We sell garden tools under our own brand and have them made under contract. We want a small robotic lawn mower for private gardens that needs no boundary wire.

1. Volume is 30,000 a year. Ex-works cost is at most €330, without the charging base.
2. It finds its way by satellite, with correction data over the mobile network.
3. It cuts 180 mm wide with the cutter at 2,850 rpm, our standard for cut and noise. The cutting height runs from 20 to 60 mm and changes without anyone touching the mower.
4. It travels at 22 m/min and climbs 45 %.
5. It runs one hour per charge at a mean 40 W. Nominal battery voltage is 25.2 V, to suit our service testers.
6. It docks nose first on our existing base. The base gives 30 V at 2 A on a level probe 36 mm wide, 10 mm thick and 90 mm long. Two strips at 20 mm centres face up, 105.5 mm above the surface the wheels stand on.
7. It is at most 620 x 460 x 280 mm and 9 kg, to be carried in one hand.
8. Safety is to IEC 60335-2-107. Blade tips stay at least 90 mm inside the outer edge. Blades stop within 2 seconds when the mower is lifted or its red stop is pressed, and stay off while a hand carries it. The stop needs at most 30 N anywhere on its face. A removable key disables the machine.
9. It notices an obstacle at 30 N or less.
10. It lives outdoors: sun, rain and hose to IP55, 0 to 50 °C.
11. The owner changes blades and battery with hand tools, and needs no tools to clean out trapped grass.
12. The maker is a general contract manufacturer with machining, presses and sheet work, tube and wire bending, welding, painting, die casting, extrusion, plastics and rubber moulding, and board assembly. It buys motors, bearings, cells and fasteners.

---

**What a 45 % slope asks of the wheels**

I size for the full 9 kg. A 45 % slope is 24°, so gravity pulls back with 9 x 9.81 x 0.41 = 36 N. Rolling in grass at a tenth of the load adds 8 N. Two driven wheels of 210 mm then need 22 N x 0.105 m = 2.3 N·m each. At 22 m/min they turn at 33 rpm. A 36 mm brushless motor with a 125:1 planetary gearbox gives 3 N·m rated and 4.5 N·m peak.

Four driven wheels would grip better. But wheels that can't swivel scrub the turf in turns, and a second pair of motors and gearboxes adds 0.92 kg and its price, so two casters carry the nose. A 150 mm wheel needs less torque, but puts the axle at 75 mm. The square motor flange, 31 mm below the axle, would then hang 11 mm under the chassis floor at 55 mm.

**Fitting the cutter between wheels and casters**

The disc's axis stands 187 mm ahead of the rear axle. A caster sweeps at most 76 mm round its swivel, which is 173 mm from the spindle. That leaves at least 6 mm to the 90 mm blade circle.

The battery lies between the wheel motors, where its weight helps the driven wheels. Seven cells give 25.2 V, and 2.5 Ah makes 63 Wh against the 40 Wh asked for.

**Wheel and caster loads**

A wheel on the gearbox's own shaft would put every kerb into the gearbox. I give it a separate 12 mm shaft, with a needle bearing and a 6901 ball bearing 15 mm apart. If twice the machine's weight, 177 N, lands on one wheel 31 mm outside the ball bearing, that bearing takes 177 x 46 / 15 = 543 N. Its static rating is about 1.4 kN. Bending at the circlip groove is 177 x 28 / 149 mm³ = 33 MPa. A side blow of 88 N at the tread, 105 mm from the axis, adds 88 x 105 / 15 = 616 N and 62 MPa, and the bearing still holds. The needles run directly on the shaft, so it is case-hardened 16MnCr5, ground on its journals.

The cost aim decides the casters. A fork needs a mould, an axle and its fixings; one 7.94 mm steel bar, bent three times, is both stem and axle. With all 9 kg pressing down on one caster, the bar sees at most 88 N x 45 mm / 49 mm³ = 81 MPa.

**A cutter that gives way to stones**

A fixed bar would pass each stone's blow to the spindle. Four 0.8 mm blades of hardened stainless steel swing on 6 mm shoulders instead. Each weighs about 3.5 g and pulls outward with 0.0035 x 0.067 x 298² = 21 N. The disc sits directly on a 36 W motor that gives 0.12 N·m at 2,850 rpm.

**Changing height by 40 mm**

Raising the whole chassis would move most of the 8 kg. I raise only the blade motor with its disc and guard, in a cup on two 6 mm rods. A rack would need its motor held on; an M6 screw locks itself, since its 3.4° lead angle is well below any likely friction angle. The height motor turns the screw through 17 and 34 teeth, at 200 rpm and so 3.3 mm/s. Its 0.14 N·m at the screw gives 140 / (0.79 + 0.38) = 120 N, with a friction of 0.2 in the thread and 0.15 under the screw's shoulder. The moving parts weigh less than 10 N and the stretched seal pulls with an estimated 19 N. Screw and spindle pull 21 mm to either side of the rods, on guides 21 mm long, so with a friction of 0.15 there, 120 N at the screw lifts only 120 x 0.7 / 1.3 = 65 N at the spindle. The weight resists only lifting and the stretched seal only lowering, so about 65 - 19 = 46 N is left for packed grass, and less at the front; if that proves too little, the cup needs longer guides. Moulded stops stand 0.5 mm beyond each end of travel.

The cup's guides are 21 mm long with 0.2 mm of play, so a blade tip at the front, 132 mm ahead of the screw, can rise or fall by 0.2 x 132 / 21 = 1.3 mm. I accept that for a short cup.

**A shell that feels**

Contact strips on a rigid body would sense only where they are fitted, and lifting would need switches of its own. I float the whole shell on four posts with a ball at each end, 42 mm apart. They tilt 7°, which gives 5 mm each way, and the shell rises 6 mm. A magnet in each post moves over a three-axis Hall sensor inside the dry chassis, so a bump and a lift look different.

Rubber bellows seal and centre the posts. Hard seats carry loads pressing on the shell; the rubber sockets only hold the balls in. With the shell off, a spring under each slider pushes with 0.36 N/mm x 6.5 mm = 2.3 N and raises its post, and the drivers stay off. A steel plate inside the chassis wall next to the carrying grip senses a hand.

The sockets hold an estimated 40 N each when wet, about half the mower's weight. With nothing else to hold it, someone who lifts the mower by one corner of the shell may pull the shell off and drop the rest on their feet. So two straps, one at the nose and one at the tail, run through slots in the shell's deck and closed eyes on the tub's rim. They are releasable nylon cable ties. Each holds 220 N against the 88 N of a whole 9 kg mower, which bends the two arms of an eye with 88 x 19.5 / 84.5 mm³ = 20 MPa. They hang 10 mm slack, because the shell can rise 8 mm at the tail. Their spare ends are cut to 10 mm, so that the one at the nose stays 5 mm above the base's probe. A chassis that drops into them jerks harder than its weight: a sudden load alone doubles it to 176 N, and the slack adds to that, so 220 N isn't shown to be enough. The jerk has to be worked out and tested, and stronger straps fitted if it calls for them.

**Stop, lid and key**

The stop swings on two arms whose pins lie 11 mm ahead of its face, so pressing anywhere moves it down. Pressing it also frees the lid over the keys. Magnets in stop, lid and key work Hall sensors through the sealed deck. Their line disables all the motor drivers, and idle brushless motors have their phases shorted as a brake.

**Keeping water out**

Motors, boards and cables sit in a chassis of two halves. Eighteen screws close it on a foam ring squeezed by a third. Lip seals guard the wheel shafts, a bellows joins the moving cup to the tub, and a membrane vent evens out pressure. The battery has its own bay and hatch below.

**Materials and processes at 30,000 a year**

This volume pays for moulds, so ribs, bosses and clips cost little once the tool exists. The shell, wheel covers, lid, stop, key and upper chassis are ASA, which stands the sun. The tub, wheel bodies and guard are PP-GF30. Motor flange, cup, guide base and bridge are PA6-GF30 for stiffness. Walls are mostly 2.5 to 3 mm, with draft.

Moulding alone doesn't align bearings, so the flange's seats are cored small and bored in one set-up, and the cup's rod bores are drilled in a jig. The electrode, blades and contacts are stamped. The disc hub is die-cast aluminium with its D bore as cast.

One sensor board serves five places, and one size of screw serves thirty. Left and right wheel drives are identical.

**Cables, assembly and service**

The blade motor's lead has a loop for the 40 mm stroke, held clear by slotted ribs. Only two leads cross the chassis joint. Both are coiled, so the upper half can be set down beside the tub and unplugged.

The tub takes its electrode, bellows, cutter lift, wheel drives, charging contacts and main board from above, below and the sides. The equipped upper half closes it. Battery, casters, wheels, guard and blades follow, then the shell presses on, and its two straps are closed last. They are threaded through the deck before the top cover goes on, as it hides their slots.

**Check against the brief**

- Volume: met in the choice of processes. Cost: not costed, so the €330 still needs a priced parts list; the bent caster bar, moulded gears, shared sensor board and common screws serve it.
- Satellite guidance: to be tested, including reception through the console and its lid.
- Cut: met, 180 mm at 2,850 rpm and 20 to 60 mm high.
- Speed: met, 22 m/min. Slope: torque is met, 3 N·m against 2.3; grip on wet grass is to be tested.
- Running time: met, 63 Wh / 40 W = 1.6 hours when new, at 25.2 V.
- Base: met in position as drawn; the strips lift the contacts by 1.1 mm. The height tolerances from tread to contact must be added up, and the contacts bent lower if they use that up. Contact force is to be tested.
- Size and mass: 560 x 413 x 252 mm and 8.1 kg are within the limits, but must be checked again with the wheel brakes. The grip across the tail has about 120 mm of room for a hand; its strength is to be tested.
- Blade tips: met, about 100 mm inside the edge with the shell pushed fully over.
- Blade stop: I expect about a second; to be tested, as is the whole of IEC 60335-2-107.
- Stop force: the spring asks 8.7 N x 32 / 11 = 25 N at the front edge, at the end of travel. Latch friction comes on top, so this is to be tested. The middle needs about 8 N.
- Key: provided; its sensing distance is to be tested, and so is hand sensing.
- Obstacle force: estimated at 19 N; to be tested.
- IP55, sun and 0 to 50 °C: to be tested.
- Service: met for blades and battery. The blades need one hexagon key, the hatch has four screws, and the shell pulls off by hand for cleaning once its straps are open. Fingers reach them through the charging opening and behind the grip; how handily they close again is to be tested. Clearing grass from above the disc without tools isn't shown: its rim leaves 11 mm under the guard, tight for fingers. If a hose doesn't clear it, the disc needs a fastening that opens by hand.

Two weak spots remain. Shorted motors brake but don't lock, so a stopped mower creeps on a steep slope: standing still there is missed. Both driven wheels must get a brake that holds without power before the mower is released. On a 45 % slope each has to hold 36 N x 0.105 m / 2 = 1.9 N·m at the wheel, or 0.015 N·m on the motor's own shaft. The brake's length and a new layout of battery bay and motors have still to be worked out, as the bay leaves only about 2 mm behind each motor. The model still lacks the brakes and the room for them. The other weak spot is the stop, which is stiffest at its front edge. If latch friction takes it over 30 N there, it must get a softer spring.

design.py (build123d, millimetres) builds the pieces and their assembly, and ends with product, the parts list, where each made piece names the folder of its shop programs. Its other words: bodies: what moves as one, the first standing still; joins: how the copies of a body hold; joints: a tree, each at 0 in the pose drawn; stops: copies that meet at the end of a range; loops: pins that close a linkage; couples: gears, screws, belts and cables; rolls: how it runs on the floor; springs: their two ends; cables: drawn only; order: each copy with the way it comes from, and how far; show: about six seconds of the product at work; along: threaded on before the wire is fixed; yearly: how many are made in a year; spec: the ratings, loads, sizes and flows of such a product; drives: what moves each axis; tools: tool points with their payload. Part 1 of 4:

FILE: design.py
"""Wire-free robotic lawn mower, 180 mm cut. x forward, y left, z up; origin on the ground under the rear axle."""

import math
from bisect import bisect
from functools import cache
from itertools import accumulate

from build123d import *


def oblong(u0, u1, v0, v1, radius=0):
    """The corners of a rectangle, each with its radius."""
    return [(u0, v0, radius), (u1, v0, radius), (u1, v1, radius), (u0, v1, radius)]


# ---------------------------------------------------------------- sizes: shell
WALL, THIN = 3, 2.5  # walls of the large and the small mouldings
DECK = 7.5  # the skirt's deck lies this far under the top cover's face
HEM_Z = 43  # the skirt's lower edge
# The dome of the top cover: x, half width, crown, height of the widest line, fullness, half width of the flank at the hem
DOME = [(-140, 140, 241, 227, 2.6, 150), (-90, 143, 248, 229, 2.6, 152), (-36, 149, 250, 228, 2.6, 157), (10, 153, 250, 225, 2.6, 162),
        (57, 157, 248, 219, 2.7, 167), (116, 161, 244, 206, 2.9, 172), (178, 168, 238, 182, 3.1, 182), (222, 174, 232, 155, 3.2, 187),
        (256, 182, 225, 125, 3.1, 189), (292, 190, 216, 100, 2.9, 193), (326, 185, 205, 100, 2.8, 188), (356, 174, 193, 100, 2.8, 177),
        (380, 160, 181, 100, 2.8, 163), (400, 143, 170, 100, 2.8, 146), (430, 112, 153, 100, 2.8, 115)]
DECK_SHOULDER = [(-140, 22), (60, 20), (220, 0), (440, 0)]  # x, how much lower the deck's widest line lies
COVER_EDGE = [(-145, 239), (-73, 238), (-36, 236), (8, 232), (57, 226), (116, 215), (178, 200), (222, 185), (254, 167), (276, 145), (286, 125), (291, 110)]  # x, z
COVER_LIP = [(291, 110), (326, 116), (354, 126), (377, 137), (396, 148), (409, 157), (430, 173)]  # x, z
COVER_TAIL = [(-118, 0), (-116, 50), (-110, 90), (-98, 121), (-78, 141), (-45, 158)]  # x, y
HEM = [(425, 0), (424, 40), (420, 80), (411, 112), (398, 141), (381, 167), (360, 187), (334, 200), (297, 206), (258, 206), (208, 202), (164, 196), (112, 186)]  # x, y
WAIST = [(408, 0), (405, 50), (397, 92), (382, 130), (358, 168), (300, 215), (100, 225), (-30, 185), (-78, 140), (-100, 105), (-109, 55), (-111, 0)]  # bounds the deck at nose and tail
BUMPER = [(-1.5, 30, 0), (4.5, 86, 24), (27, 100, 7), (44, 128, 0), (56, 30, 0)]  # inset from the hem, z, radius
NOSE_X = 292  # where the nose band ends at the side
BROW = [(0, 142, 10), (75, 140, 9), (115, 135, 8), (150, 127, 6), (180, 119, 4), (215, 112, 3), (245, 108, 2), (320, 105, 2)]  # length along the hem from the middle, top of the nose band, rise of its ledge
ARCH = [(107.5, 20), (105.2, 60), (102.6, 97), (99, 128), (89, 157), (73, 180), (51, 197), (28, 206), (1, 210), (-23, 207), (-45, 201), (-64, 198), (-90, 199), (-150, 206)]  # x, z
FENDER = [(130, 203.5, 25), (126, 202.5, 70), (121, 201.5, 115), (109, 200.5, 157), (88, 200, 188), (55, 199, 213), (15, 198.5, 225), (-25, 196, 227), (-62, 187, 227),
          (-89, 165, 228), (-108, 135, 230), (-121, 95, 232), (-127, 50, 234), (-129, 0, 234)]  # the fender's outer edge, from its foot to the middle of the tail
# Its section: length from the foot, width and rise of its ledge, width and rise of the cove behind that, lean of its face
FENDER_SECTION = [(0, 38, 5, 14, 14, 0), (80, 37, 6, 14, 16, 0.4), (160, 41, 5, 15, 14, 0.8), (220, 43, 4, 20, 8, 1.2), (280, 42, 3, 30, 0, 1.5), (380, 32, 2, 28, -1, 3), (560, 24, 1, 26, -1, 5)]
FENDER_R = 6
WELL = [(305, 0), (299, 52), (281, 96), (247, 123), (190, 134), (110, 134), (20, 128), (-36, 121), (-72, 100), (-88, 55), (-92, 0)]  # x, y: the top cover's opening
WELL_FOOT = [(268, 0), (263, 36), (247, 68), (220, 84), (175, 88), (105, 88), (25, 87), (-18, 84), (-43, 70), (-52, 38), (-54, 0)]  # the surround's opening
BORDER, DISH_DEPTH, DISH_LIP = 12, 17, 18  # the surround's flat border, its dish and the lip below that
DECK_LEDGE = 15  # how far the deck reaches in under the surround
SURROUND_SCREWS = [1.35, 3.9, 5.5, 8.9]  # places along the well, counted in its points
TABS = [(380, 95, 156), (305, 163, 131), (210, 153, 187), (152, 141, 203), (110, 138, 212), (34, 139, 222), (-60, 122, 226)]  # x, y and seat of the top cover's tabs
TAB_W, TAB_T = 10, 2
STRAPS = [(376.5, 162), (-103.5, 229)]  # x and seat of the straps that tie the shell to the chassis, in the middle of nose and tail
STRAP_W, STRAP_T, STRAP_HALF, STRAP_LOW = 7.6, 1.4, 10.5, 127.5  # width, thickness, half the way between the legs, and the lower end, 10 under the tub's eye so that the shell floats freely
HEM_RIBS = range(15, 430, 30)  # lengths along the hem
DECK_RIBS = [(78, (334, 188), (411, 132)), (126, (322, 182), (405, 118))]  # under the nose: y, and both ends of the lower edge
PORT_X, PORT_Z, PORT_W, PORT_H, PORT_R, PORT_DEEP, PORT_LEAN = 418.5, 113, 96, 44, 15, 19, 3.5  # charging opening
PANEL = [(66, -131.5, 0.5), (98, -136, 2), (101, -135, 2), (103, -131.5, 0), (119, -133, 0), (122, -130.5, 0), (150, -130.5, 0), (153, -133.5, 0), (200, -131, 0)]  # z, tail, swell at the sides
PANEL_PLAN = [(0, 0), (1.5, 50), (4.5, 92), (10, 111), (22, 122), (44, 126), (72, 129)]  # distance from the tail, y
PANEL_END = -69
PANEL_SCREWS = [(-114, 35), (-106, 95)]
PANEL_PAD, PANEL_PAD_GAP = (20, 70, 79), 5.6  # width, foot and top of the two pads that land on the grip at the end of the shell's float

# Shell supports: a ball-ended post between two rubber sockets, the lower one in a slider that the shell's weight keeps on its tower's floor
POSTS = [(316, 54, 143), (0, 124, 163)]  # x, y and height of the lower ball; each on both sides
POST_L, BALL_D, POST_D, POST_TAIL = 42, 12, 6.6, 14
SOCKET_D, SOCKET_H, SOCKET_PLAY = 18, 9, 0.3  # EPDM of 80 Shore A; pressing a socket in takes up most of the play round its ball
SOCKET_LIP, SOCKET_THROAT, SOCKET_MOUTH = 3.8, 9.2, 8.4  # the upper socket holds 40 N when wet and lets its ball go first, so that the shell comes off and the posts stay
BALL_SEAT = BALL_D + 0.04  # hard seats in the skirt and in the slider carry what presses on the shell
SLIDER_D, SLIDER_FLAT, TOWER_BORE, TOWER_FLOOR = 21.2, 10.2, 21.6, -16.5
SLIDER_FLOOR, SLIDER_SHOULDER = -3.5, -6
SLIDER_SPRING = {"wire": 1, "outer": 20, "active_coils": 3.5, "free_length": 17, "fitted_length": SLIDER_SHOULDER - TOWER_FLOOR}  # raises the post when the shell is off
FLOAT_UP, FLOAT_TILT = 6, 7
TOWER_TOP = SOCKET_H / 2 + FLOAT_UP
CAP_SCREW, CAP_COLLAR = 16.5, 5
POST_FOLDS = [(r, TOWER_TOP + THIN + z) for r, z in ((9.75, 0), (9.75, 5.2), (14.3, 19.5), (4.25, 19.5), (4.25, 22))]
POST_BELLOWS_WALL = 2.2  # EPDM of 60 Shore A; its cone centres the shell and its flat top lets the post rise
SENSOR_GAP = 1.8  # between a tower's floor and the sensor board under it

# ---------------------------------------------------------------- sizes: fasteners
PILOT, CLEAR = 2.8, 3.9  # for thread-forming screws 3.5
SMALL_PILOT, SMALL_CLEAR = 2.3, 3.3  # for thread-forming screws 2.9
TINY_PILOT, TINY_CLEAR = 1.75, 2.5  # for thread-forming screws 2.2
MAGNET_D, MAGNET_H, GLUE = 4, 3, 0.1  # glue: the play of a glued seat
SWITCH_MAGNET_D, SWITCH_MAGNET_H = 6, 5  # those of STOP, lid and key, which work through the deck
BUSH_SEAT = 9.98  # for a flanged bush 8 x 10, which is sold oversize
BLADE_INSERT, LEAD_NUT = (5.6, 5.7), (8, 12.7)  # hole and length of the heat-set inserts M4 and M6
BOARD_T = 1.6

# ---------------------------------------------------------------- sizes: chassis
FLOOR_Z, BELLY_Z, FLANGE_Z, RIM_Z = 55, 92, 137.5, 144  # rear floor, floor over the cutter, underside of the rim, joint of the halves
RIM = [(357, 70, 14), (335, 93, 14), (232, 95, 30), (205, 102, 30), (110, 104, 30), (32, 149, 16), (-26, 149, 16), (-84, 104, 16)]  # x, y, radius
RIM_SCREWS = [(360, 52), (348, 84), (272, 97.5), (200, 105), (116, 107), (46, 144), (-38, 143.5), (-87, 80), (-87, 27)]
GROOVE = (2, 6.4)  # the gasket's groove, measured in from the rim
GASKET_SQUEEZE = 1.7  # of the rim's foam gasket
GASKET_T, HATCH_GASKET_T, GASKET_GAP = 2.5, 3, 2  # the flat gaskets of rubber and of foam, and both as fitted
# The tub's two bodies, as outlines at rising levels: z, lift of the inner outline, its inset, corners
HOUSING = [(FLOOR_Z, WALL, 1.4, [(60, 99, 6), (29, 115, 6), (-30, 116, 6), (-66, 92, 6)]),
           (61, 1.3, 3.1, [(66, 103, 9), (30, 120, 9), (-32, 121, 9), (-71, 96, 9)]),
           (BELLY_Z + 4, 0, 3.2, [(82, 100, 12), (35, 121.5, 12), (-34, 122, 12), (-75, 97, 12)]),
           (FLANGE_Z + 1, 9, 3, [(86, 102, 13), (37, 123, 13), (-35, 123.5, 13), (-78.5, 98, 13)])]
BELLY = [(BELLY_Z, WALL, 1.8, [(343, 47, 6), (330, 51, 14), (286, 55, 30), (254, 73, 30), (226, 79, 30), (60, 88, 3)]),
         (116, 1.1, 3.4, [(347.5, 63, 8), (332, 79, 14), (286, 81, 30), (256, 84, 30), (226, 85.5, 30), (58, 95, 3)]),
         (FLANGE_Z + 1, 9, 3, [(349.5, 65, 9), (333, 82, 14), (286, 84, 30), (256, 86, 30), (226, 87, 30), (57, 97, 3)])]
HATCH = [(55, 48, 11), (41.5, 53, 1.5), (41.5, 61.5, 5), (-49.5, 61.5, 5), (-49.5, 53, 1.5), (-63, 48, 11)]  # x, y, radius: it widens between its screws
HATCH_SCREWS = [(35, 55), (-43, 55)]
HATCH_SEAT = FLOOR_Z + WALL + GASKET_GAP
BAY, BAY_TOP = oblong(-52, 44, -38.5, 38.5, 5), 101  # battery bay
PACK_GAP, PACK_H = 2.5, 38  # seven 18650 cells, four over three
BATTERY_PAD, BATTERY_PAD_T = oblong(-14, 30, -30, 30, 4), 7
HATCH_GASKET = (0.5, -5.5)  # its edges, measured in from the bay's
BAY_HOLE, BAY_HOLE_D, GROMMET = (-36, 0), 20, (15, 25)  # the grommet's bore passes the lead's plugs
PACK_RECESS, PACK_SOCKET_Y, PACK_SOCKET_Z = oblong(-60, -26, -40, 40), 28, (22, 33)  # room for the pack's socket and for the loop of its lead
COMBS, COMB_Y, COMB_Z = (130, 240), 68, (120, 132)  # slotted ribs that keep the leads off the cutter
HOOD_COMBS, HOOD_COMB_Z, SENSOR_LEAD = (125, 215), (160, 153), 4  # those in the upper chassis pinch the leads of the front sensor boards
GRIP_X, GRIP_HALF, GRIP_HOLES, GRIP_PITCH = (-104, -92), 63, 8, 15
SENSE_AT, SENSE_HALF, SENSE_LEGS, SENSE_T, SENSE_R = (-68, 0, 88), 50, (10.5, 22), 0.5, 1  # angle of sheet inside the tub's rear wall, which senses a hand in the grip
SENSE_SCREWS = [(-62, 44)]
HOLDER_X, HOLDER_HALF, HOLDER_TOP = (311, 356), 34, 114  # charging contact holder
HOLDER_SCREWS, HOLDER_DRAINS = [(339, 27)], [(329, 27), (348.5, 27)]
HOLDER_LEDGE, HOLDER_WAY = 331.3, 20  # front of the ledge that carries the contacts; half width of the way of the base's probe
CONTACT_Y, CONTACT_W, CONTACT_T, CONTACT_TAB_X = 10, 14, 0.5, 316
CONTACT_PEGS, CONTACT_PEG_D, CONTACT_PEG_H, CONTACT_NIP = (320.5, 327.5), 2, 1.2, 0.03  # two pegs pass through each contact's foot into the tub
CONTACT_HOLE = 9  # where a tab passes the tub in its seal
MAIN_BOARD, MAIN_Z, MAIN_SCREWS = oblong(-52, 78, -64, 64, 3), 131, [(-46, 34), (38, 34)]
HOOD, HOOD_Z = [(262, 56, 20), (236, 80, 20), (105, 88, 30), (45, 101, 20), (-36, 101, 20), (-70, 84, 16)], 166  # raised middle of the upper chassis
VENT_AT, VENT_D, VENT_HOLE = (300, 0), 14, 6  # under the shell, out of the rain

# ---------------------------------------------------------------- sizes: console
CONSOLE = [(240, 54, 46), (-46, 54, 22)]
LATCH_HALF, LATCH_LEAN = 20, 33.5  # the latch faces lie square to the line from the pivot of STOP
LID_SLOPE, LID_REAR, LID_TOP, LID_HALF, LID_H = 5.2, 14.2, 240, 57, 7  # the lid's top at its rear edge
HINGE_X, HINGE_Z, LID_OPEN = 230, 204, 55
LID_LUGS, LID_LUG_T = (9.4, 15.6), 3.4
NOTCH_X, NOTCH_Z = 220, HINGE_Z - 8
KEYPAD_Z, KEYPAD_X = 216, 112
KEYS = [(58, 30), (58, 10), (58, -10), (58, -30), (76, 30)]
OVERLAY, OVERLAY_T = oblong(29, 89, -44, 44), 0.3
START_KEY, LAMPS = (40, 0), [(76, -10), (76, -28)]
KEY_DOMES, KEY_DOME_H = [*((at, 11) for at in KEYS), (START_KEY, 15)], 0.8
KEY_AT, KEY_H, LID_MAGNET_AT = (98, 34), 10, (22, -33)
STOP_X, STOP_TOP, STOP_SWING = (-35, 13), 241, 7
STOP_PIVOT, STOP_ARM_Y, STOP_ARM_T, STOP_PLAY = (24, 220.5), 49.3, 2.8, 0.4  # on two arms under the lid, so that the whole face of STOP goes down
STOP_SPRING_AT, STOP_MAGNET_AT = (-8, 0), (-4, 26)  # the magnet is glued in with its south pole down
STOP_SPRING = {"wire": 0.8, "outer": 10, "active_coils": 6, "free_length": 30, "fitted_length": 22.6}
LID_SPRING = {"wire": 1, "radius": 2.4, "coils": 12, "pitch": 1.1, "legs": ((11, 30), (16.9, 130)), "preload": 140}
ELECTRODES, ELECTRODE = [(-41, 7)], [(0, -12), (1.2, -12), (1.5, -11.7), (1.5, 0), (3, 0), (3, 1.6, 0.6), (0, 1.6)]  # their places and profile
PIN_D, LID_PIN, STOP_PIN, STOP_PIN_END = 3, (50, 8), (12, 3), 54.6  # lengths of each pin and of its knurl
KEYPAD_BOARD, KEYPAD_BOARD_Z, KEYPAD_SCREWS = oblong(-30, 90, -48, 48, 3), 207.4, [(4, 34), (48, 42), (84, 14)]
NAV_BOARD, NAV_Z, NAV_SCREWS = oblong(112, 212, -38, 38, 8), 199, [(120, 31), (204, 28)]
ANTENNA, ANTENNA_H = oblong(128, 168, -20, 20, 3), 7  # satellite patch
MOBILE_ANTENNA = oblong(30, 90, 62, 77, 1)
SENSOR_BOARD = oblong(-20.5, 20.5, -8, 5, 2)

# ---------------------------------------------------------------- sizes: wheel drives; lengths along the axle count from the robot's middle
AXLE_Z, WHEEL_R, TREAD_R, RIM_R = 105, 105, 99.5, 96
TREAD = (154, 186)
STUDS, STUD_L = 16, 18.5  # in each of two staggered rows
SEAT_Y, FLANGE_END, FLANGE_SQUARE = 133, 151, oblong(-32, 32, -31, 31, 6)
FLANGE_SCREWS = [(u * 23.5, v * 22.5) for u in (1, -1) for v in (1, -1)]
SPIGOT_D, GEARBOX_Y, GEARBOX_PCD, GEARBOX_PILOT, GEARBOX_RATIO = 46, 118, 36, 21.7, 125
FLANGE_GASKET, SCREW_SEAL = (46.2, 53.2), (3.1, 6.35, 1.2)
MOTOR_D, MOTOR_Y = 36, (44, 80)
SHAFT_D, SHAFT_Y, HEX_AF, HEX_Y = 12, (108, 176), 10, (116, 157)
BALL_Y, NEEDLE_Y, SEAL_Y = 136, 119, 143.1  # ball bearing 6901, needle bearing HK1210 and lip seal
BALL_OD, SEAT_PRESS = 24, 0.07  # both bearing seats are bored so much under size
RING_GROOVE = (BALL_Y + 6, SEAL_Y, 24.7)  # for a bore snap ring SB 24
NEEDLE_BEARING_BORE = 12  # shaft diameter, inside the needles
NEEDLE_BEARING_OD = 16  # outside diameter, once pressed in
NEEDLE_BEARING_L = 10  # width
NEEDLE_BEARING_NEEDLE = 1.5  # needle diameter
NEEDLE_BEARING_N = 22  # needles
NEEDLE_BEARING_WALL = 0.5  # cup wall
COVER_R, COVER_Y, COVER_WALL = 93.2, (183.5, 191.5), 2.2
COVER_DISH = (62.5, 76.5)
TONGUE = [(-90, -52, 0), (28, -26.5, 16), (30, 0, 80), (28, 26.5, 16), (-90, 52, 0)]
WHEEL_CAP = [(-76, -25, 8), (-30, -23, 300), (11, -15, 6), (11, 15, 6), (-30, 23, 300), (-76, 25, 8), (-78, 0, 150)]
WHEEL_CAP_SEAM, WHEEL_CAP_T, WHEEL_CAP_HOOKS = 1, 1.8, [(-45, 13), (-5, 13)]
FAN_STEP, FAN_RIBS, FAN_R = 6, 45, 60.5
HOOKS, HOOK_R, HOOK_W, SPOKES = 4, 91.4, 8, 12

# ---------------------------------------------------------------- sizes: casters
CASTER_X, CASTER_Y, TRAIL, CASTER_R, CASTER_HALF = 315, 116, 24, 48, 24
STEM_D, STEM_BEND, STEM_SIDE, STEM_ELBOW_Z, STEM_TOP = 7.94, 12.5, 38, 102, 150  # 5/16 inch bright bar, which runs free in the 8 mm bushes
CASTER_TOWER_Z, CASTER_HUB, CASTER_RECESS, CASTER_GROOVES = 120, 17, 13, 18
CASTER_SCREWS = (25, 3, 60)  # radius, count, first angle
STEM_GROOVE = (-0.1, 0.8, 7.6)  # for a circlip DIN 471 8 x 0.8, from the face that bears on its washer

# ---------------------------------------------------------------- sizes: cutter, drawn at a cutting height of 50
CUT_X, CUT_Z, CUT_RANGE = 187, 50, (20, 60)
BLADES, BLADE_L, BLADE_W, BLADE_T, BLADE_EYE, PIVOT_R, DISC_TURN = 4, 45, 15, 0.8, 7.3, 52, 18
DISC_R, DISC_Z, DISC_WELL_Z, HUB_PCD = 62, 51.3, 56.5, 29
BLADE_SCREW, BLADE_SCREW_RELIEF, BLADE_SCREW_SOCKET = (10, 2.4, 6, 6), (3.1, 1.1), (3, 2.2)  # head, its height, shoulder, length of the M4 thread; the groove under the shoulder; key and depth
HUB_D, SPINDLE_D, SPINDLE_FLAT, SPINDLE_END = 15, 8, 3, 59.5
GUARD = [(83, 22, 60), (66, 56, 50), (56, 88, 14), (8, 107, 110), (-60, 101, 200), (-110, 89, 0)]  # x from the spindle, y, radius
GUARD_Z, GUARD_REAR = 70, -87
CUP_R, CUP_Z, CUP_TOP, LUG_Z, CUP_NOTCH = 29, 74, 170.5, 149.5, 270
BLADE_MOTOR_D, BLADE_MOTOR_L, BLADE_MOTOR_PCD = 48, 52, 34  # of its eight tapped holes four hold it in the cup, and four carry the guard
O_RING, O_RING_GROOVE = (41, 1.5), (2.2, 1.15)  # under the blade motor: bore and cord, width and depth
COLLAR_R, COLLAR_Z, BASE_Z, BASE_SCREWS, SOCKET_Z, BRIDGE_Z = 48, 106.1, 108, (57, 8), 119, 181
BELLOWS_T, COLLAR_BEAD = 1.8, (1.5, 0.5)  # the bellows' flanges; width and height of the bead that bites into the upper one
FOLD_T, FOLD_CORNERS = 1, 8  # its folds, in EPDM of 60 Shore A
GUIDE_R, GUIDE_D, GUIDE_L = 42, 6, 75  # the lead screw stands on this circle, with a rod 60 degrees to each side; all three are greased
PILLARS, HOME_AT = [(-60, 26)], (8, 33)
LEAD_D, LEAD, JOURNAL_D, GEAR_Z, GEAR_CLIP_Z = 6, 1, 4, (187, 193), 191.2
MODULE, PINION_TEETH, GEAR_TEETH = 1, 17, 34
LIFT_MOTOR_X, LIFT_MOTOR_D, LIFT_MOTOR_L, LIFT_MOTOR_PCD = -GUIDE_R - MODULE * (PINION_TEETH + GEAR_TEETH) / 2, 22, 57, 17

# ---------------------------------------------------------------- sizes: where the boards' sockets stand
MAIN_PLUGS = {"battery": (-45, 0), "left wheel": (-2, 50), "right wheel": (-2, -50), "blade": (57, -50), "height": (66, -14), "charge": (60, 49), "home": (66, 4), "grip": (-46, -46),
              "keypad": (20, 22), "navigation": (46, 8)}
KEYPAD_PLUGS, POST_PLUGS = {"main": (20, 22), "rain": (-22, -10)}, [(66, 43), (-12, 43)]
NAV_PLUGS = {"main": (116, 0), "mobile": (183, 28)}
SENSOR_PLUG = (0, -4)
PLUG_H = 7


# ---------------------------------------------------------------- drawing aids
def eased(table, x):
    """The row of a table at x, on curves that pass through its rows and never overshoot them."""
    k = min(max(bisect([row[0] for row in table], x) - 1, 0), len(table) - 2)
    rate = lambda i: [(v - u) / (table[i + 1][0] - table[i][0]) for u, v in zip(table[i], table[i + 1])]
    slope = lambda i: [2 * p * q / (p + q) if p * q > 0 else 0 for p, q in zip(rate(max(i - 1, 0)), rate(min(i, len(table) - 2)))]
    h = table[k + 1][0] - table[k][0]
    t = (x - table[k][0]) / h
    return [(1 + 2 * t) * (1 - t) ** 2 * a + t * (1 - t) ** 2 * h * p + t * t * (3 - 2 * t) * b + t * t * (t - 1) * h * q
            for a, b, p, q in zip(table[k], table[k + 1], slope(k), slope(k + 1))][1:]


def steps(a, b, count):
    return [a + (b - a) * k / (count - 1) for k in range(count)]


def both_sides(half):
    """A half outline (x, y, ...) and its mirror image, as one run of points."""
    other = [(p[0], -p[1], *p[2:]) for p in reversed(half) if p[1]]
    return other + list(half)


def polar(radius, count, start=0.0):
    return [(radius * math.cos(a), radius * math.sin(a)) for a in (math.radians(start + 360 * k / count) for k in range(count))]


def inset_polygon(corners, inset):
    """Corners (u, v, radius) of a polygon, moved inward; outer radii shrink and inner ones grow."""
    points = [Vector(c[0], c[1]) for c in corners]
    turn = math.copysign(1, sum(a.cross(b).Z for a, b in zip(points, points[1:] + points[:1])))
    moved = []
    for a, b, c, corner in zip(points[-1:] + points[:-1], points, points[1:] + points[:1], corners):
        into, out = (b - a).normalized(), (c - b).normalized()
        n1, n2 = Vector(-into.Y, into.X) * turn, Vector(-out.Y, out.X) * turn
        spot = b + (n1 + n2) * (inset / (1 + n1.dot(n2)))
        radius = corner[2] if len(corner) > 2 else 0
        moved.append((spot.X, spot.Y, radius and max(radius - math.copysign(1, into.cross(out).Z * turn) * inset, 0.3)))
    return moved


def lines_and_arcs(corners, inset=0.0, on=Plane.XY):
    """The edges of a closed polygon through corners (u, v, radius), in order."""
    corners = inset_polygon(corners, inset)
    points, ends = [Vector(c[0], c[1]) for c in corners], []
    for a, b, c, corner in zip(points[-1:] + points[:-1], points, points[1:] + points[:1], corners):
        back, ahead = (a - b).normalized(), (c - b).normalized()
        half = math.radians(back.get_angle(ahead)) / 2
        reach = corner[2] / math.tan(half)
        ends.append((b + back * reach, b + (back + ahead).normalized() * (corner[2] / math.sin(half) - corner[2]), b + ahead * reach) if corner[2] else (b, b, b))
    edges = []
    for arc, following in zip(ends, ends[1:] + ends[:1]):
        if (arc[0] - arc[2]).length > 1e-6:
            edges.append(Edge.make_three_point_arc(*map(on.from_local_coords, arc)))
        edges.append(Edge.make_line(on.from_local_coords(arc[2]), on.from_local_coords(following[0])))
    return edges


def outline(corners, inset=0.0, on=Plane.XY):
    return Wire(lines_and_arcs(corners, inset, on))


def drafted(corners, root, tip, draft=1.0, inset=0.0, on=Plane.XY):
    """An outline extruded from the level root to the level tip, narrowing by the draft angle."""
    taper = abs(tip - root) * math.tan(math.radians(draft))
    return Solid.make_loft([outline(corners, inset, on.offset(root)), outline(corners, inset + taper, on.offset(tip))], ruled=True)


def peg(at, d, root, tip, draft=1.0, on=Plane.XY):
    """A round boss or core pin, d across at the level root."""
    end = d / 2 - abs(tip - root) * math.tan(math.radians(draft))
    base = Plane(on.from_local_coords((at[0], at[1], root)), on.x_dir, on.z_dir * math.copysign(1, tip - root))
    return Solid.make_cone(d / 2, end, abs(tip - root), base) if draft else Solid.make_cylinder(d / 2, abs(tip - root), base)


def rib(a, b, root, tip, thick=1.6, draft=0.6, on=Plane.XY):
    """A straight rib from a to b, thick at the level root."""
    along = (Vector(*b) - Vector(*a)).normalized()
    side = Vector(-along.Y, along.X) * (thick / 2)
    return drafted([tuple(p)[:2] for p in (Vector(*a) - side, Vector(*b) - side, Vector(*b) + side, Vector(*a) + side)], root, tip, draft, on=on)


def spun(profile, at=(0, 0)):
    """A profile (radius, z, corner radius) revolved about an upright axis."""
    return Solid.revolve(Face(outline(profile, on=Plane.XZ)), 360, Axis.Z).moved(Location((at[0], at[1], 0)))


def brick(x0, x1, y0, y1, z0, z1):
    return Solid.make_box(abs(x1 - x0), abs(y1 - y0), abs(z1 - z0), Plane((min(x0, x1), min(y0, y1), min(z0, z1))))


def curve(points, inset=0.0, on=Plane.XY, ends=None):
    """A spline through points (u, v), moved to its left by inset; ends: its two end directions."""
    points = [Vector(*p) for p in points]
    run = [0, *accumulate((b - a).length for a, b in zip(points, points[1:]))]
    line = Edge.make_spline(points, ends, parameters=run, scale=False)
    moved = [p + Vector(0, 0, 1).cross(line.tangent_at(p)) * inset for p in points]
    return Edge.make_spline([on.from_local_coords(p) for p in moved], ends, parameters=run, scale=False)


def shut(edges, *corners):
    """Edges closed to a wire by straight lines through corners."""
    points = [edges[-1] @ 1, *map(Vector, corners), edges[0] @ 0]
    return Wire([*edges, *(Edge.make_line(a, b) for a, b in zip(points, points[1:]))])


def smooth(corners, inset, on, count=17):
    """The same polygon as outline() gives, but one spline from its first corner to the last but one; the last corner stays sharp."""
    edges = lines_and_arcs(corners, inset)[:-2]
    run = [0, *accumulate(e.length + (9 * e.length / e.radius if e.geom_type == GeomType.CIRCLE else 0) for e in edges)]  # points crowd in the bends
    spots = [(min(bisect(run, s), len(edges)) - 1, s) for s in steps(0, run[-1], count)]
    points = [on.from_local_coords(edges[i] @ ((s - run[i]) / (run[i + 1] - run[i]))) for i, s in spots]
    return shut([Edge.make_spline(points, parameters=list(range(count)))], on.from_local_coords(inset_polygon(corners, inset)[-1][:2]))


def oval_side(half, inset=0.0, z=0.0):
    """The left half of a smooth, symmetric outline, from front to rear."""
    return curve(half, inset, Plane.XY.offset(z), [Vector(0, 1), Vector(0, -1)])


def oval_point(half, u):
    """The place on it at point number u, which may lie between two points."""
    run = [0, *accumulate(math.dist(a, b) for a, b in zip(half, half[1:]))]
    return Vector(oval_side(half).geom_adaptor().Value(eased(list(enumerate(run)), u)[0]))


def oval(half, inset, root, tip, draft):
    """That outline, extruded with draft."""
    sides = oval_side(half, inset, root), oval_side(half, inset + abs(tip - root) * math.tan(math.radians(draft)), tip)
    return Solid.make_loft([Wire([side, side.mirror(Plane.XZ)]) for side in sides], ruled=True)


def across(wire):
    """A side profile drawn in the middle plane, extruded through the whole width."""
    return Solid.extrude(Face(wire).moved(Location((0, -300, 0))), (0, 600, 0))


# ---------------------------------------------------------------- the floating shell
@cache
def dome_points(x, deck):
    """The left half of the dome's section at x, from the crown down to the widest line; the deck's shoulders are rounder."""
    half, crown, mid, n, _ = eased(DOME, x)
    mid -= eased(DECK_SHOULDER, x)[0] * deck
    fine = [Vector(x, half * math.sin(t) ** (2 / n), mid + (crown - mid) * max(math.cos(t), 0) ** (2 / n)) for t in steps(0, math.pi / 2, 400)]
    ways = [b - a for a, b in zip(fine, fine[1:])]
    bends = [0] + [a.get_angle(b) for a, b in zip(ways, ways[1:])]
    run = [0, *accumulate(way.length + 1.2 * bend for way, bend in zip(ways, bends))]  # points crowd where the section turns
    spots = [(min(bisect(run, s), 399) - 1, s) for s in steps(0, run[-1], 15)]
    return [fine[i] + ways[i] * ((s - run[i]) / (run[i + 1] - run[i])) for i, s in spots]


def dome_z(x, y):
    """The height of the top cover's face."""
    half, crown, mid, n, _ = eased(DOME, x)
    return mid + (crown - mid) * (1 - abs(y / half) ** n) ** (1 / n)


def dome_section(x, depth):
    here, behind, ahead = (dome_points(x + dx, depth >= DECK) for dx in (0, -6, 6))
    foot = Vector(x, eased(DOME, x)[4], 20)
    lean = (foot - here[-1]).normalized()
    ways = [Vector(0, 1, 0), *((c - a).normalized() for a, c in zip(here, here[2:])), lean]
    moved = []
    for point, way, a, b in zip(here, ways, behind, ahead):
        out = Vector(0, -way.Z, way.Y)
        moved.append(point - out * (depth * math.hypot(1, (b - a).dot(out) / 12)))
    foot += Vector(0, moved[-1].Y - here[-1].Y, 0)
    step = (moved[-1] - moved[-2]).length
    rest = (foot - moved[-1]).length
    shares = [step / rest * k + (1 - 7 * step / rest) * (k * (k - 1) / 42) ** 1.4 for k in range(1, 8)]
    left = moved + [moved[-1] + (foot - moved[-1]) * share for share in shares]
    points = [Vector(p.X, -p.Y, p.Z) for p in left[:0:-1]] + left
    return shut([Edge.make_spline(points, parameters=list(range(len(points))))])


@cache
def dome(depth):
    """All that lies more than depth under the top cover's face; its flanks run down to the hem."""
    return Solid.make_loft([dome_section(x, depth) for x in steps(-130, 424, 30)])


@cache
def hem():
    return curve(both_sides(HEM))


def on_hem(length):
    """The upright plane across the hem, so far along it from the middle of the nose; its x points inward."""
    t = 0.5 + length / hem().length
    inward = Vector(0, 0, 1).cross(hem() % t)
    return Plane(hem() @ t, inward, inward.cross(Vector(0, 0, 1)))


@cache
def bumper(wall):
    """The low band round the hem, with its shoulder."""
    return Solid.make_loft([smooth(BUMPER, wall, on_hem(s)) for s in steps(-hem().length / 2, hem().length / 2, 33)])


@cache
def nose(wall):
    """The band between the bumper and the top cover's lip."""
    sections = []
    for s in steps(-315, 315, 27):
        top, rise = eased(BROW, abs(s))
        sections.append(smooth([(6, 66, 0), (9.5, top, 7), (18, top + rise, 12), (52, top + 1.2 * rise + 3, 0), (52, 66, 0)], wall, on_hem(s), 15))
    facets = [(NOSE_X - 27, -165), (NOSE_X + 8, -212), (440, -212), (440, 212), (NOSE_X + 8, 212), (NOSE_X - 27, 165)]
    return Solid.make_loft(sections) & drafted(facets, 60, 180, 2, wall)


@cache
def fender(wall):
    """The band round each wheel, which runs on round the tail."""
    left = [Vector(*p) for p in FENDER]
    path = Edge.make_spline(left + [Vector(p.X, -p.Y, p.Z) for p in left[-2::-1]])
    sections = []
    for t in steps(0, 1, 49):
        reach, rise, cove, climb, lean = eased(FENDER_SECTION, min(t, 1 - t) * path.length)
        way = path % t
        inward = Vector(0, 0, 1).cross(way) if (path @ t).X < 0 else Vector(0, -math.copysign(1, (path @ t).Y), 0)
        inward = (inward - way * inward.dot(way)).normalized()
        profile = [(-lean, -42, 0), (0, 0, FENDER_R), (reach, rise, 7), (reach + cove, rise + climb, 0), (reach + cove + 6, -42, 0)]
        sections.append(smooth(profile, wall, Plane(path @ t, inward, way), 17))
    return Solid.make_loft(sections)


@cache
def skirt_body(wall):
    """The skirt's outside for wall = 0, and the room in it for its wall."""
    with BuildPart() as body:
        add(dome(DECK + wall))
        add(oval(WAIST, wall - 6, 0, 260, 2), mode=Mode.INTERSECT)
        add(bumper(wall))
        add(nose(wall))
        add(fender(wall))
    return body.part


def under_hem(lift=0.0):
    """All that lies under the skirt's lower edge: hem, raised nose, wheel arch and tail."""
    arch = curve(ARCH, -lift, Plane.XZ)
    with BuildPart() as under:
        add(across(shut([arch], (-200, 0, 208), (-200, 0, 0), (ARCH[0][0], 0, 0))))
        add(across(outline([(90, 0), (480, 0), (480, 52), (388, 51, 6), (376, HEM_Z, 6), (108.5, HEM_Z, 3), (104.5, 50), (90, 50)], -lift, Plane.XZ)))
        add(drafted([(-84, 45), (84, 45), (72, 57), (-72, 57)], 395, 480, 0, -lift, Plane.YZ))
    return under.part


def pairs(places):
    """Each place on the left, and its twin on the right."""
    return [(p[0], side * p[1], *p[2:]) for p in places for side in (1, -1)]


@cache
def well_spoke(u):
    """The upright plane across the surround at the well's point number u, and the surround's width there."""
    outer, inner = (oval_point(half, u) for half in (WELL, WELL_FOOT))
    inward = (inner - outer).normalized()
    return Plane(outer, inward, inward.cross(Vector(0, 0, 1))), (inner - outer).length


def surround_screws():
    spots = [well_spoke(u)[0].from_local_coords((5.5, 0)) for u in SURROUND_SCREWS]
    return pairs([(round(p.X), round(p.Y), round(dome_z(p.X, p.Y)) - 15) for p in spots])


def deck_pockets(grow):
    """Pockets in the deck, whose level floors seat the top cover's tabs, the surround's bosses and the straps."""
    octagon = lambda x, y, a, b, cut: [(x + u, y + v) for u, v in both_sides([(a, b - cut), (a - cut, b), (cut - a, b), (-a, b - cut)])]
    return [*(drafted(octagon(x, y, 10, 4.5, 1.2), z - grow, z + 50, -1.5, -grow) for x, y, z in pairs(TABS)),
            *(drafted(octagon(x, y, 4, 4, 1.8), z - grow, z + 22, -1.5, -0.7 * grow) for x, y, z in surround_screws()),
            *(drafted(octagon(x, 0, STRAP_HALF + 3, 4.8, 1.2), z - grow, z + 50, -1.5, -grow) for x, z in STRAPS)]


def port(grow, front=0.0, deep=PORT_DEEP, draft=6):
    mouth = Plane((PORT_X, 0, PORT_Z), (0, 1, 0), (math.cos(math.radians(PORT_LEAN)), 0, math.sin(math.radians(PORT_LEAN))))
    return drafted(oblong(-PORT_W / 2, PORT_W / 2, -PORT_H / 2, PORT_H / 2, PORT_R), front, -deep, draft, -grow - front * math.tan(math.radians(draft)), mouth)


def hem_ribs():
    ribs = []
    for k, length in enumerate(HEM_RIBS):
        deep, top = (10, 94) if length < 60 else (14, 150) if length < 290 else (24, 102) if k % 2 == 0 else (8, 92)  # each runs out in the wall above it
        for side in (1, -1):
            on = on_hem(side * length)
            flat = Plane((on.origin.X, on.origin.Y, 0), on.x_dir, (0, 0, 1))
            low = 59 if length < 90 else 53 if length < 190 else HEM_Z + 2
            half = 0.55 + (top - low) / 105
            ribs.append(Solid.make_loft([outline(oblong(-3, 4.2, -0.55, 0.55), on=flat.offset(low)), outline(oblong(-3, deep + 2, -half, half), on=flat.offset(top))], ruled=True))
    return ribs


def deck_ribs():
    section = lambda y, ends, rise, half: Wire.make_polygon([(x, y + way * half, z + rise) for way in (1, -1) for x, z in ends[::way]])
    return [Solid.make_loft([section(side * y, ends, 0, 0.7), section(side * y, ends, 50, 1.25)], ruled=True) for y, *ends in DECK_RIBS for side in (1, -1)]


def hanging_bosses():
    """Tubes for the four sockets and bosses for the rear panel, which hang from the deck."""
    with BuildPart() as bosses:
        for x, y, z in pairs(POSTS):
            seat = z + POST_L + SOCKET_H / 2
            add(peg((x, y), SOCKET_D + 4.4, seat - SOCKET_H - 1, 250, -0.7))
            add(peg((x, y), SOCKET_D - 0.06, seat - SOCKET_H - 1, 250, 0.6), mode=Mode.SUBTRACT)
            add([rib((x + 2 * math.cos(a), y + 2 * math.sin(a)), (x + 10 * math.cos(a), y + 10 * math.sin(a)), seat, 250, 1.2, -0.6) for a in steps(0.8, 0.8 + 1.5 * math.pi, 4)])
            with Locations((x, y, z + POST_L)):
                Sphere(BALL_SEAT / 2, mode=Mode.SUBTRACT)
        for at in pairs(PANEL_SCREWS):
            add([peg(at, 7, PANEL[-1][0] - 2, 250, -0.7) - panel_trim(), rib((at[0] + 2.5, at[1]), (at[0] + 12, at[1]), PANEL[-1][0] + 3, 250, 1.4, -0.6)])
            add(peg(at, PILOT + 0.1, PANEL[-1][0] - 2, PANEL[-1][0] + 24, 0.6), mode=Mode.SUBTRACT)
    return bosses.part


@cache
def skirt_outside():
    """The solid skirt, with the pockets and openings that are formed from above."""
    with BuildPart() as body:
        add(skirt_body(0))
        add(under_hem(), mode=Mode.SUBTRACT)
        add([oval(WELL, DECK_LEDGE, 190, 270, -1), *deck_pockets(0)], mode=Mode.SUBTRACT)
        add([brick(x - TAB_W / 2 - 0.3, x + TAB_W / 2 + 0.3, y - TAB_T / 2 - 0.3, y + TAB_T / 2 + 0.3, z - 4, z + 1) for x, y, z in pairs(TABS)], mode=Mode.SUBTRACT)
        add([peg((x, y), SMALL_CLEAR, z + 1, z - 4, 0) for x, y, z in surround_screws()], mode=Mode.SUBTRACT)
        add([brick(x + side * (STRAP_HALF - 0.5), x + side * (STRAP_HALF + STRAP_T + 0.5), -STRAP_W / 2 - 0.4, STRAP_W / 2 + 0.4, z - 4, z + 1) for x, z in STRAPS for side in (1, -1)], mode=Mode.SUBTRACT)
    return body.part


@cache
def skirt_room():
    with BuildPart() as room:
        add(skirt_body(WALL))
        add([*deck_pockets(WALL), *hem_ribs(), *deck_ribs()], mode=Mode.SUBTRACT)
    return room.part


@cache
def skirt_fittings():
    with BuildPart() as fittings:
        add(hanging_bosses())
        add(dome(DECK + WALL / 2) + [brick(-125, -85, -105, 105, 190, 231.5), *(brick(-14, 14, side * 128, side * 139, 190, 228.5) for side in (1, -1))], mode=Mode.INTERSECT)  # they end inside the wall
    return fittings.part


def make_skirt():
    with BuildPart() as skirt:
        add(skirt_outside())
        add(skirt_room(), mode=Mode.SUBTRACT)
        add([skirt_fittings(), port(3.5, -1), port(3.1, 0, 5.2, -5)])
        add(port(0, 3, PORT_DEEP + 3), mode=Mode.SUBTRACT)
    return skirt.part


def under_cover():
    """All that lies under the top cover's outer edge."""
    side, lip = curve(COVER_EDGE, on=Plane.XZ), curve(COVER_LIP, on=Plane.XZ)
    return across(shut([side, lip], (500, 0, COVER_LIP[-1][1]), (500, 0, 0), (-200, 0, 0), (-200, 0, COVER_EDGE[0][1])))


@cache
def cover_outside():
    tail, (x, _) = curve(both_sides(COVER_TAIL), on=Plane.XY.offset(200)), COVER_TAIL[-1]
    with BuildPart() as cover:
        add(dome(0))
        add(under_cover(), mode=Mode.SUBTRACT)
        add(Solid.extrude(Face(shut([tail], (x, 220, 200), (-200, 220, 200), (-200, -220, 200), (x, -220, 200))), (0, 0, 70)), mode=Mode.SUBTRACT)
        add(oval(WELL, 0, 170, 270, 0), mode=Mode.SUBTRACT)
    return cover.part


@cache
def cover_tabs():
    """Each tab stands on two shoulders in its pocket, and its tongue takes a push-on clip under the deck."""
    with BuildPart() as tabs:
        for x, y, z in pairs(TABS):
            add(drafted(oblong(x - 8.5, x + 8.5, y - TAB_T / 2, y + TAB_T / 2), z, z + 50, -0.55))
            add(brick(x - TAB_W / 2, x + TAB_W / 2, y - TAB_T / 2, y + TAB_T / 2, z - WALL - 1.5, z))
            add(drafted(oblong(x - TAB_W / 2, x + TAB_W / 2, y - TAB_T / 2, y + TAB_T / 2), z - WALL - 1.5, z - WALL - 7, 2))
        add(dome(WALL / 2), mode=Mode.INTERSECT)
    return tabs.part


def make_top_cover():
    with BuildPart() as cover:
        add(cover_outside())
        add(dome(WALL), mode=Mode.SUBTRACT)
        add(cover_tabs())
    return cover.part


def surround_ring(profile):
    """A ring round the well, lofted through profile(width, height of the edge, height of the border's inner side)."""
    sections = []
    for u in steps(0, len(WELL) - 1, 41):
        on, width = well_spoke(u)
        edge, border = (dome_z(*tuple(on.from_local_coords((inset, 0)))[:2]) for inset in (0, BORDER))
        sections.append(outline(profile(width, edge, border), on=on))
    left = Solid.make_loft(sections)
    return left + left.mirror(Plane.XZ)


def surround_face(width, edge, border):
    foot = border - DISH_DEPTH
    return [(0.5, edge - 4.2, 0), (0.8, edge, 1), (BORDER, border, 4), (width - 1.2, foot, 3), (width, foot - DISH_LIP, 0)]


def surround_back(width, edge, border):
    foot = border - DISH_DEPTH
    return [(width - 2.4, foot - DISH_LIP, 0), (width - 3.9, foot - 2, 1), (BORDER - 0.7, border - WALL, 2), (3.1, edge - 2.7, 0), (2.9, edge - 4.2, 0)]


def surround_bosses():
    with BuildPart() as bosses:
        for x, y, z in surround_screws():
            add(peg((x, y), 6, z, dome_z(x, y) - 2, -1))
            add(peg((x, y), SMALL_PILOT, z, z + 11, 0), mode=Mode.SUBTRACT)
    return bosses.part

def make_console_surround():
    with BuildPart() as surround:
        add(surround_ring(lambda *sizes: surround_face(*sizes) + surround_back(*sizes)))
        add(surround_bosses())
    return surround.part


def panel_body(wall):
    """The rear panel's outside for wall = 0, and the room in it for its wall."""
    rows = inset_polygon([*((x, z) for z, x, _ in PANEL), (0, PANEL[-1][0]), (0, PANEL[0][0])], wall)
    levels = [PANEL[0][0] - wall, *(row[1] for row in rows[1:len(PANEL) - 1]), PANEL[-1][0] + wall]
    sections = []
    for z, row, (_, _, swell) in zip(levels, rows, PANEL):
        plan = [(row[0] - wall + dx, y + swell * y / PANEL_PLAN[-1][1]) for dx, y in both_sides(PANEL_PLAN)]
        sections.append(shut([curve(plan, -wall, Plane.XY.offset(z))]))
    return Solid.make_loft(sections, ruled=True)


def panel_trim():
    """The panel's upper and lower edges lean 3 degrees for a mould that opens to the rear."""
    return drafted(oblong(-200, 200, PANEL[0][0] + 3.5, PANEL[-1][0] - 3.5), PANEL_END, -200, -3, on=Plane.YZ)


def panel_lug_z(x):
    return PANEL[-1][0] - 4.6 + (x + 140) * math.tan(math.radians(0.6))


def make_rear_panel():
    top, (wide, low, high) = PANEL[-1][0], PANEL_PAD
    with BuildPart() as lugs:
        for x, y in pairs(PANEL_SCREWS):
            add(drafted(oblong(y - 8, y + 8, panel_lug_z(-140), top + 2), -140, x + 5, 0.6, on=Plane.YZ))
            for v in (y - 6.5, y + 6.5):
                gusset = across(outline([(-140, top - 34), (x + 4, top - 4), (x + 4, top - 3), (-140, top - 3)], on=Plane.XZ))
                add(gusset & drafted(oblong(v - 1.1, v + 1.1, top - 40, top), -140, x + 5, 0.6, on=Plane.YZ))
            add([peg((x, y), CLEAR, top - 5, top + 3, 0), drafted(oblong(y - CLEAR / 2, y + CLEAR / 2, top - 5, top + 3), x, x + 6, -3, on=Plane.YZ)], mode=Mode.SUBTRACT)
        for y in (GRIP_HALF - 1, 1 - GRIP_HALF):
            pad, end = oblong(y - wide / 2, y + wide / 2, low, high, 2.5), GRIP_X[0] - 0.5 - PANEL_PAD_GAP
            add(drafted(pad, end, -140, -0.7, on=Plane.YZ) - drafted(pad, end, -140, 0.7, 1.8, Plane.YZ))
        add(panel_body(WALL / 2), mode=Mode.INTERSECT)
    with BuildPart() as panel:
        add(panel_body(0))
        add(panel_body(WALL), mode=Mode.SUBTRACT)
        add(lugs.part)
        add(panel_trim(), mode=Mode.INTERSECT)
    return panel.part


# ---------------------------------------------------------------- shell supports, each drawn about its lower ball
def make_post():
    r, neck = POST_D / 2, POST_FOLDS[-2][1]
    ledge = neck - POST_BELLOWS_WALL / 2
    with BuildPart() as post:
        with Locations((0, 0, 0), (0, 0, POST_L)):
            Sphere(BALL_D / 2)
        add(spun([(0, -POST_TAIL), (r, -POST_TAIL), (r, neck - 2.5), (r + 1.3, neck - 2.1), (r + 1.3, ledge), (r, ledge), (r, POST_L), (0, POST_L)]))  # its ring carries the neck of the bellows
        add(peg((0, 0), MAGNET_D + GLUE, -POST_TAIL, MAGNET_H - POST_TAIL, 0), mode=Mode.SUBTRACT)
        for side in (1, -1):  # coring, from both halves of the mould; the post is solid where the cap stops it and where the bellows seals
            on = Plane.XZ if side > 0 else Plane.XZ.rotated((0, 0, 180))
            add([peg((0, z), 5.5, 1.3, 8, -3, on) for z in (0, POST_L)], mode=Mode.SUBTRACT)
            add([drafted(oblong(-1.1, 1.1, z0, z1, 1), 1.1, 7, -3, on=on) for z0, z1 in ((-9.4, -4.6), (4.6, 16.3), (19.3, neck - 0.6), (neck + 2.7, POST_L - 4))], mode=Mode.SUBTRACT)
    return post.part


def ball_socket(lip):
    """A rubber socket that reaches so far under the middle of its ball, with a mouth at the top."""
    with BuildPart() as socket:
        add(peg((0, 0), SOCKET_D, -lip, SOCKET_H / 2, 0))
        chamfer(socket.edges().filter_by(GeomType.CIRCLE), 0.6)
        Sphere((BALL_D + SOCKET_PLAY) / 2, mode=Mode.SUBTRACT)
        add(peg((0, 0), SOCKET_MOUTH, 3, 5, -25), mode=Mode.SUBTRACT)
    return socket.part


def make_lower_socket():
    with BuildPart() as socket:
        add(ball_socket(-SLIDER_FLOOR))
    return socket.part


def make_upper_socket():
    with BuildPart() as socket:
        add(ball_socket(SOCKET_LIP))
        add(peg((0, 0), SOCKET_THROAT, 0.6 - SOCKET_LIP, -SOCKET_LIP - 1, -30), mode=Mode.SUBTRACT)
    return socket.part


def make_slider():
    top, foot = SOCKET_H / 2, TOWER_FLOOR
    with BuildPart() as slider:
        add(spun([(SLIDER_D / 2, top), (SLIDER_D / 2 - 0.1, -top - 1), (SLIDER_D / 2 - 0.5, SLIDER_SHOULDER), (7.9, SLIDER_SHOULDER), (7.7, foot), (6.3, foot), (6.1, -5.2), (4.8, -5.2),
                  (4, SLIDER_FLOOR), (SOCKET_D / 2 - 0.12, SLIDER_FLOOR), (SOCKET_D / 2 - 0.03, top - 0.5), (SOCKET_D / 2 + 0.3, top)]))
        Sphere(BALL_SEAT / 2, mode=Mode.SUBTRACT)
        add(drafted(oblong(SLIDER_FLAT, SLIDER_D, -5, 5), top, foot, -0.6), mode=Mode.SUBTRACT)  # a flat keeps the stub of the gate off the tower
    return slider.part


def make_slider_spring():
    """Drawn as the room that its coils take."""
    with BuildPart() as spring:
        add(spun(oblong(SLIDER_SPRING["outer"] / 2 - SLIDER_SPRING["wire"], SLIDER_SPRING["outer"] / 2, 0, SLIDER_SPRING["fitted_length"])))
    return spring.part


def make_post_cap():
    with BuildPart() as cap:
        with BuildSketch(Plane.XY.offset(TOWER_TOP)):
            Circle(TOWER_BORE / 2 + THIN)
            SlotCenterToCenter(2 * CAP_SCREW, 8)
            with Locations((CAP_SCREW, 0), (-CAP_SCREW, 0)):
                Circle(SMALL_CLEAR / 2, mode=Mode.SUBTRACT)
        extrude(amount=THIN)
        add(peg((0, 0), 17.6, TOWER_TOP + THIN, TOWER_TOP + THIN + CAP_COLLAR, 0))
        add(peg((0, 0), 14, TOWER_TOP, TOWER_TOP + THIN + CAP_COLLAR + 1, 1.5), mode=Mode.SUBTRACT)
    return cap.part


def folds(points, wall):
    """The profile of a bellows, from the middle line of its wall."""
    line = [Vector(*p) for p in points]
    ways = [(b - a).normalized() for a, b in zip(line, line[1:])]
    normals = [Vector(-w.Y, w.X) for w in ways[:1] + ways + ways[-1:]]
    mitres = [(a + b) * (wall / 2 / (1 + a.dot(b))) for a, b in zip(normals, normals[1:])]
    return [tuple(p + m)[:2] for p, m in zip(line, mitres)] + [tuple(p - m)[:2] for p, m in zip(line[::-1], mitres[::-1])]


def make_post_bellows():
    with BuildPart() as bellows:
        add(spun(folds(POST_FOLDS, POST_BELLOWS_WALL)))
    return bellows.part


# ---------------------------------------------------------------- the sealed chassis
def tiers(levels, inner=False):
    """A body through outlines at rising levels, or the room in it."""
    return Solid.make_loft([outline(both_sides(corners), inset * inner, Plane.XY.offset(z + lift * inner)) for z, lift, inset, corners in levels], ruled=True)


def axle(side):
    """The frame of the left (1) or right (-1) wheel drive: x forward, z outward along the axle."""
    return Plane((0, 0, AXLE_Z), (1, 0, 0), (0, side, 0))


def holder_pocket(grow):
    return drafted(oblong(HOLDER_X[0] - 0.5, 380, -HOLDER_HALF - 0.5, HOLDER_HALF + 0.5, 4), HOLDER_TOP + grow, 80, -1, -grow)


def battery_bay(grow):
    return [drafted(BAY, BAY_TOP + grow, FLOOR_Z - 2, -0.7, -grow), drafted(both_sides(HATCH), HATCH_SEAT + grow, FLOOR_Z - 2, -3, -0.4 - grow)]


def motor_seat(side):
    """The square boss that a wheel drive is screwed to: a frame, a sealing tube and four screw bosses."""
    on, (x0, z0, _), (x1, z1, _) = axle(side), FLANGE_SQUARE[0], FLANGE_SQUARE[2]
    with BuildPart() as seat:
        add(drafted([(x0, -side * z0, 6), (x1, -side * z0, 6), (x1 + 0.7, -side * (FLANGE_Z + 1 - AXLE_Z)), (x0 - 0.7, -side * (FLANGE_Z + 1 - AXLE_Z))], SEAT_Y, 119.5, 0, on=on))
        add([drafted(FLANGE_SQUARE, SEAT_Y + 1, 121, 1, WALL, on) - tiers(HOUSING), drafted(oblong(-40, 40, -40, 40), SEAT_Y, FLANGE_END, 0, on=on)], mode=Mode.SUBTRACT)
        add([peg((0, 0), SPIGOT_D + 6.4, SEAT_Y - GASKET_GAP, 119.6, -1, on), *(peg(at, 7.2, SEAT_Y, 119.6, -0.7, on) for at in FLANGE_SCREWS)])
    return seat.part


def grip():
    """The bar across the tail, on two gussets, whose upright edges stop the rear panel."""
    rear, front = GRIP_X
    with BuildPart() as bar:
        add(drafted(oblong(-GRIP_HALF + 1, GRIP_HALF - 1, FLOOR_Z, FLOOR_Z + 3), front - 1, rear, 0.7, on=Plane.YZ))
        add(drafted(oblong(front - WALL, front, -GRIP_HALF + 1, GRIP_HALF - 1), FLOOR_Z + 0.2, FLOOR_Z + 12, -0.7))
        for side in (1, -1):
            y = side * (GRIP_HALF - 1)
            rows = [(FLOOR_Z + 0.1, rear - 0.1, -64.5, 1.1), (FLOOR_Z + 12, rear - 0.3, -69, 1.25), (PANEL_PAD[2] + FLOAT_UP, rear - 0.6, -72, 1.5), (126, -78, -75, 2)]
            add(Solid.make_loft([outline([(x0, y - t), (x1, y - t - (x1 - x0) / 80), (x1, y + t + (x1 - x0) / 80), (x0, y + t)], on=Plane.XY.offset(z)) for z, x0, x1, t in rows], ruled=True))
        add([peg((rear + 5, (k - (GRIP_HOLES - 1) / 2) * GRIP_PITCH), 5.5, FLOOR_Z - 1, FLOOR_Z + 4, 0) for k in range(GRIP_HOLES)], mode=Mode.SUBTRACT)
    return bar.part


def caster_lug(side):
    at = (CASTER_X, side * CASTER_Y)
    with BuildPart() as lug:
        add(drafted([(at[0] - 36, side * 90, 0), (at[0] + 13, side * 90, 0), (at[0] + 9.5, side * (CASTER_Y + 9.5), 9), (at[0] - 7, side * (CASTER_Y + 9.5), 9)], FLANGE_Z, FLANGE_Z + WALL, 0))
        add([peg(at, 15.6, FLANGE_Z, CASTER_TOWER_Z, 0.7), peg(at, 15.6, FLANGE_Z, RIM_Z, 0.7)])
        add([rib((at[0] + dx, side * y), (at[0] + dx / 6, side * (CASTER_Y - 5.8)), FLANGE_Z, CASTER_TOWER_Z + 2, 2.2) for dx, y in ((-30, 80), (8, 79))])
    return lug.part


def strap_eye(x):
    """A closed eye on the rim, with room for the strap to move with the shell."""
    way = math.copysign(1, x)
    with BuildPart() as eye:
        add(drafted(oblong(x - way * 22, x + way * 3, -19, 19, 2), FLANGE_Z, RIM_Z, 1))
        add(drafted(oblong(x - way * 19, x - way * 3, -13, 13, 2), FLANGE_Z - 1, RIM_Z + 1, -1), mode=Mode.SUBTRACT)
        add([rib((x - way * 30, y), (x + way * 2, y), FLANGE_Z + 1, FLANGE_Z - 9, 2.4) for y in (16, -16)])
    return eye.part


def cable_comb(x, side):
    (seat, top), y = COMB_Z, side * COMB_Y
    return rib((x, y - side * 7), (x, side * 100), top, BELLY_Z, 1.3, -0.6) - drafted(oblong(x - 3, x + 3, y - 2.1, y + 2.1), seat, top + 1, -0.7)


def contact_pegs():
    return pairs([(x, CONTACT_Y) for x in CONTACT_PEGS])


def tub_holes():
    return [*(peg(at, CLEAR, FLANGE_Z, RIM_Z, 0) for at in pairs(RIM_SCREWS)),
            *(peg((CUT_X + x, y), PILOT, BASE_Z, BASE_Z - 13, 0) for x, y in polar(*BASE_SCREWS)),
            *(peg(at, PILOT, HATCH_SEAT, HATCH_SEAT + 11.5, 0) for at in pairs(HATCH_SCREWS)),
            *(peg(at, PILOT, HOLDER_TOP, HOLDER_TOP + 11.8, 0) for at in pairs(HOLDER_SCREWS)),
            *(peg(at, SMALL_PILOT + 0.1, SENSE_AT[2], SENSE_AT[2] - 14, 0.55) for at in pairs(SENSE_SCREWS)),
            *(peg(at, CONTACT_PEG_D + 0.4, HOLDER_TOP, HOLDER_TOP + CONTACT_PEG_H + 0.2, 2) for at in contact_pegs()),
            *(hole for at in pairs(MAIN_SCREWS) for hole in (peg(at, PILOT, MAIN_Z, MAIN_Z - 12, 0), peg(at, 4.2, BAY_TOP, MAIN_Z - 15, 1.5))),
            *(peg(at, PILOT, SEAT_Y, SEAT_Y - 12.5, 0, axle(side)) for at in FLANGE_SCREWS for side in (1, -1)),
            *(peg(at, CONTACT_HOLE, HOLDER_TOP - 1, HOLDER_TOP + 4, 0) for at in pairs([(CONTACT_TAB_X, CONTACT_Y)])),
            *(peg(at, BUSH_SEAT, CASTER_TOWER_Z, RIM_Z, 0) for at in pairs([(CASTER_X, CASTER_Y)])),
            peg(BAY_HOLE, BAY_HOLE_D, BAY_TOP - 1, BAY_TOP + 4, 0)]
